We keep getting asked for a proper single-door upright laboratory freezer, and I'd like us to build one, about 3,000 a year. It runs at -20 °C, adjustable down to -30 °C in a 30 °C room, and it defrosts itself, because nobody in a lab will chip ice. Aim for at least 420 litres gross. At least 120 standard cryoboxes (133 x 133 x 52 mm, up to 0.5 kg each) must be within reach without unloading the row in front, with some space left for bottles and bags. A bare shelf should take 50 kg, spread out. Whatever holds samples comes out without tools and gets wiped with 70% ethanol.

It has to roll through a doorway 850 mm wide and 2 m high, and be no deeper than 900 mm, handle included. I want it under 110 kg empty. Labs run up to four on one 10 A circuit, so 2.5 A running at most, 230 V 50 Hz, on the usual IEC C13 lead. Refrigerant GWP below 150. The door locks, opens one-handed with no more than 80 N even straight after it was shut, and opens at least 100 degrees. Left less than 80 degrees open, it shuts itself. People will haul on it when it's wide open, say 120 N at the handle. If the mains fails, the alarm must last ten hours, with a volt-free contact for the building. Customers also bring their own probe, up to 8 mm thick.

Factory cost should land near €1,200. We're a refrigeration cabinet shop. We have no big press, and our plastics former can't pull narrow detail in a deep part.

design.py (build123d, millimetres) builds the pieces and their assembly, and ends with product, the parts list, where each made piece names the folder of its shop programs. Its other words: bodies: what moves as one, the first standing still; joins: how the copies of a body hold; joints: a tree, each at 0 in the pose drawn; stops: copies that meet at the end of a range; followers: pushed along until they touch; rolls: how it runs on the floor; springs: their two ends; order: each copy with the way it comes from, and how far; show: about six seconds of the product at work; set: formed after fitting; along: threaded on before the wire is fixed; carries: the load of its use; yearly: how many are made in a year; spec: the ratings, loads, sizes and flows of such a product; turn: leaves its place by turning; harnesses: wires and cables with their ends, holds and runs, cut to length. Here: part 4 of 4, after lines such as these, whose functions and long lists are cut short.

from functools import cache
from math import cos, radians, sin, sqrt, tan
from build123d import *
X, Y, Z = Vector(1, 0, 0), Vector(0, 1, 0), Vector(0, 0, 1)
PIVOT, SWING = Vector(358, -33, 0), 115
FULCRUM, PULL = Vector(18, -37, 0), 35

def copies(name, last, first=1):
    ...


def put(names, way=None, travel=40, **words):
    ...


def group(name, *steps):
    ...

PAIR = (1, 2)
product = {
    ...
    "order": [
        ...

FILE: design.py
        *[group(f"arm {k}", put(f"Handle base-{k}"), put(f"Pusher-{k}", Y, 80), put(f"Pusher spring-{k}", path=[Y * 30, X * 40])) for k in PAIR],
        group("door", put("Door skin-1"), put(copies("Handle plate", 2), X), put("@header", Z, 120), put("@inner door", -Z, 1620),
              put("@cap", -Z, 120), put("Door foam-1", in_place="poured"), put("@gasket", Y), put("Upper bush-1", Z),
              put(["Lock barrel-1", "Lock plug-1"], -Y, 70), put("Lock nut-1", Y), put("Lock cam-1", Y), put("Blanking plug-1", -Y), put("@display", -Y),
              put("@arm 1", -X, 60), put("@arm 2", -X, 60),
              put(copies("Handle screw", 4), -Y, 60), put("@handle", X, 50), put(copies("Handle pin", 2), Z, 50),
              put("@closer", -Z, 120), put(copies("Shoe screw", 4), -Z)),
        put("@door", -Y, 80), put("Seat cover-1", -Y), put(copies("Hinge screw", 5), -Y),
        group("upper hinge", put("Upper hinge-1"), put(["Upper pin-1", "Hinge grommet-1"], Z), put("Cable bush-1", -Z), put("Cable bush-2", Z)),
        put("@upper hinge", Z), put(copies("Hinge screw", 7, 6), Z), put("Hinge cover-1", Z), put(copies("Cap screw", 2), Z),
        group("lid", put("Lid-1"), put("Earth tab-3", -Z)), put("@lid", Z), put(copies("Lid screw", 4), Z)],
    "show": [{"move": {"handle": PULL, "door": 0.7}, "seconds": 0.6},
             {"move": {"handle": 0, "door": SWING}, "light": True, "seconds": 1.6},
             {"move": {"drawer 5": 240, "drawer 2": 200, "basket 1": 160}, "seconds": 1.2},
             {"move": {"drawer 5": 0, "drawer 2": 0, "basket 1": 0}, "seconds": 1},
             {"move": {"door": 0}, "seconds": 1.5},
             {"move": {"lock": 90, "fan": 720}, "light": False, "seconds": 0.6}],
}
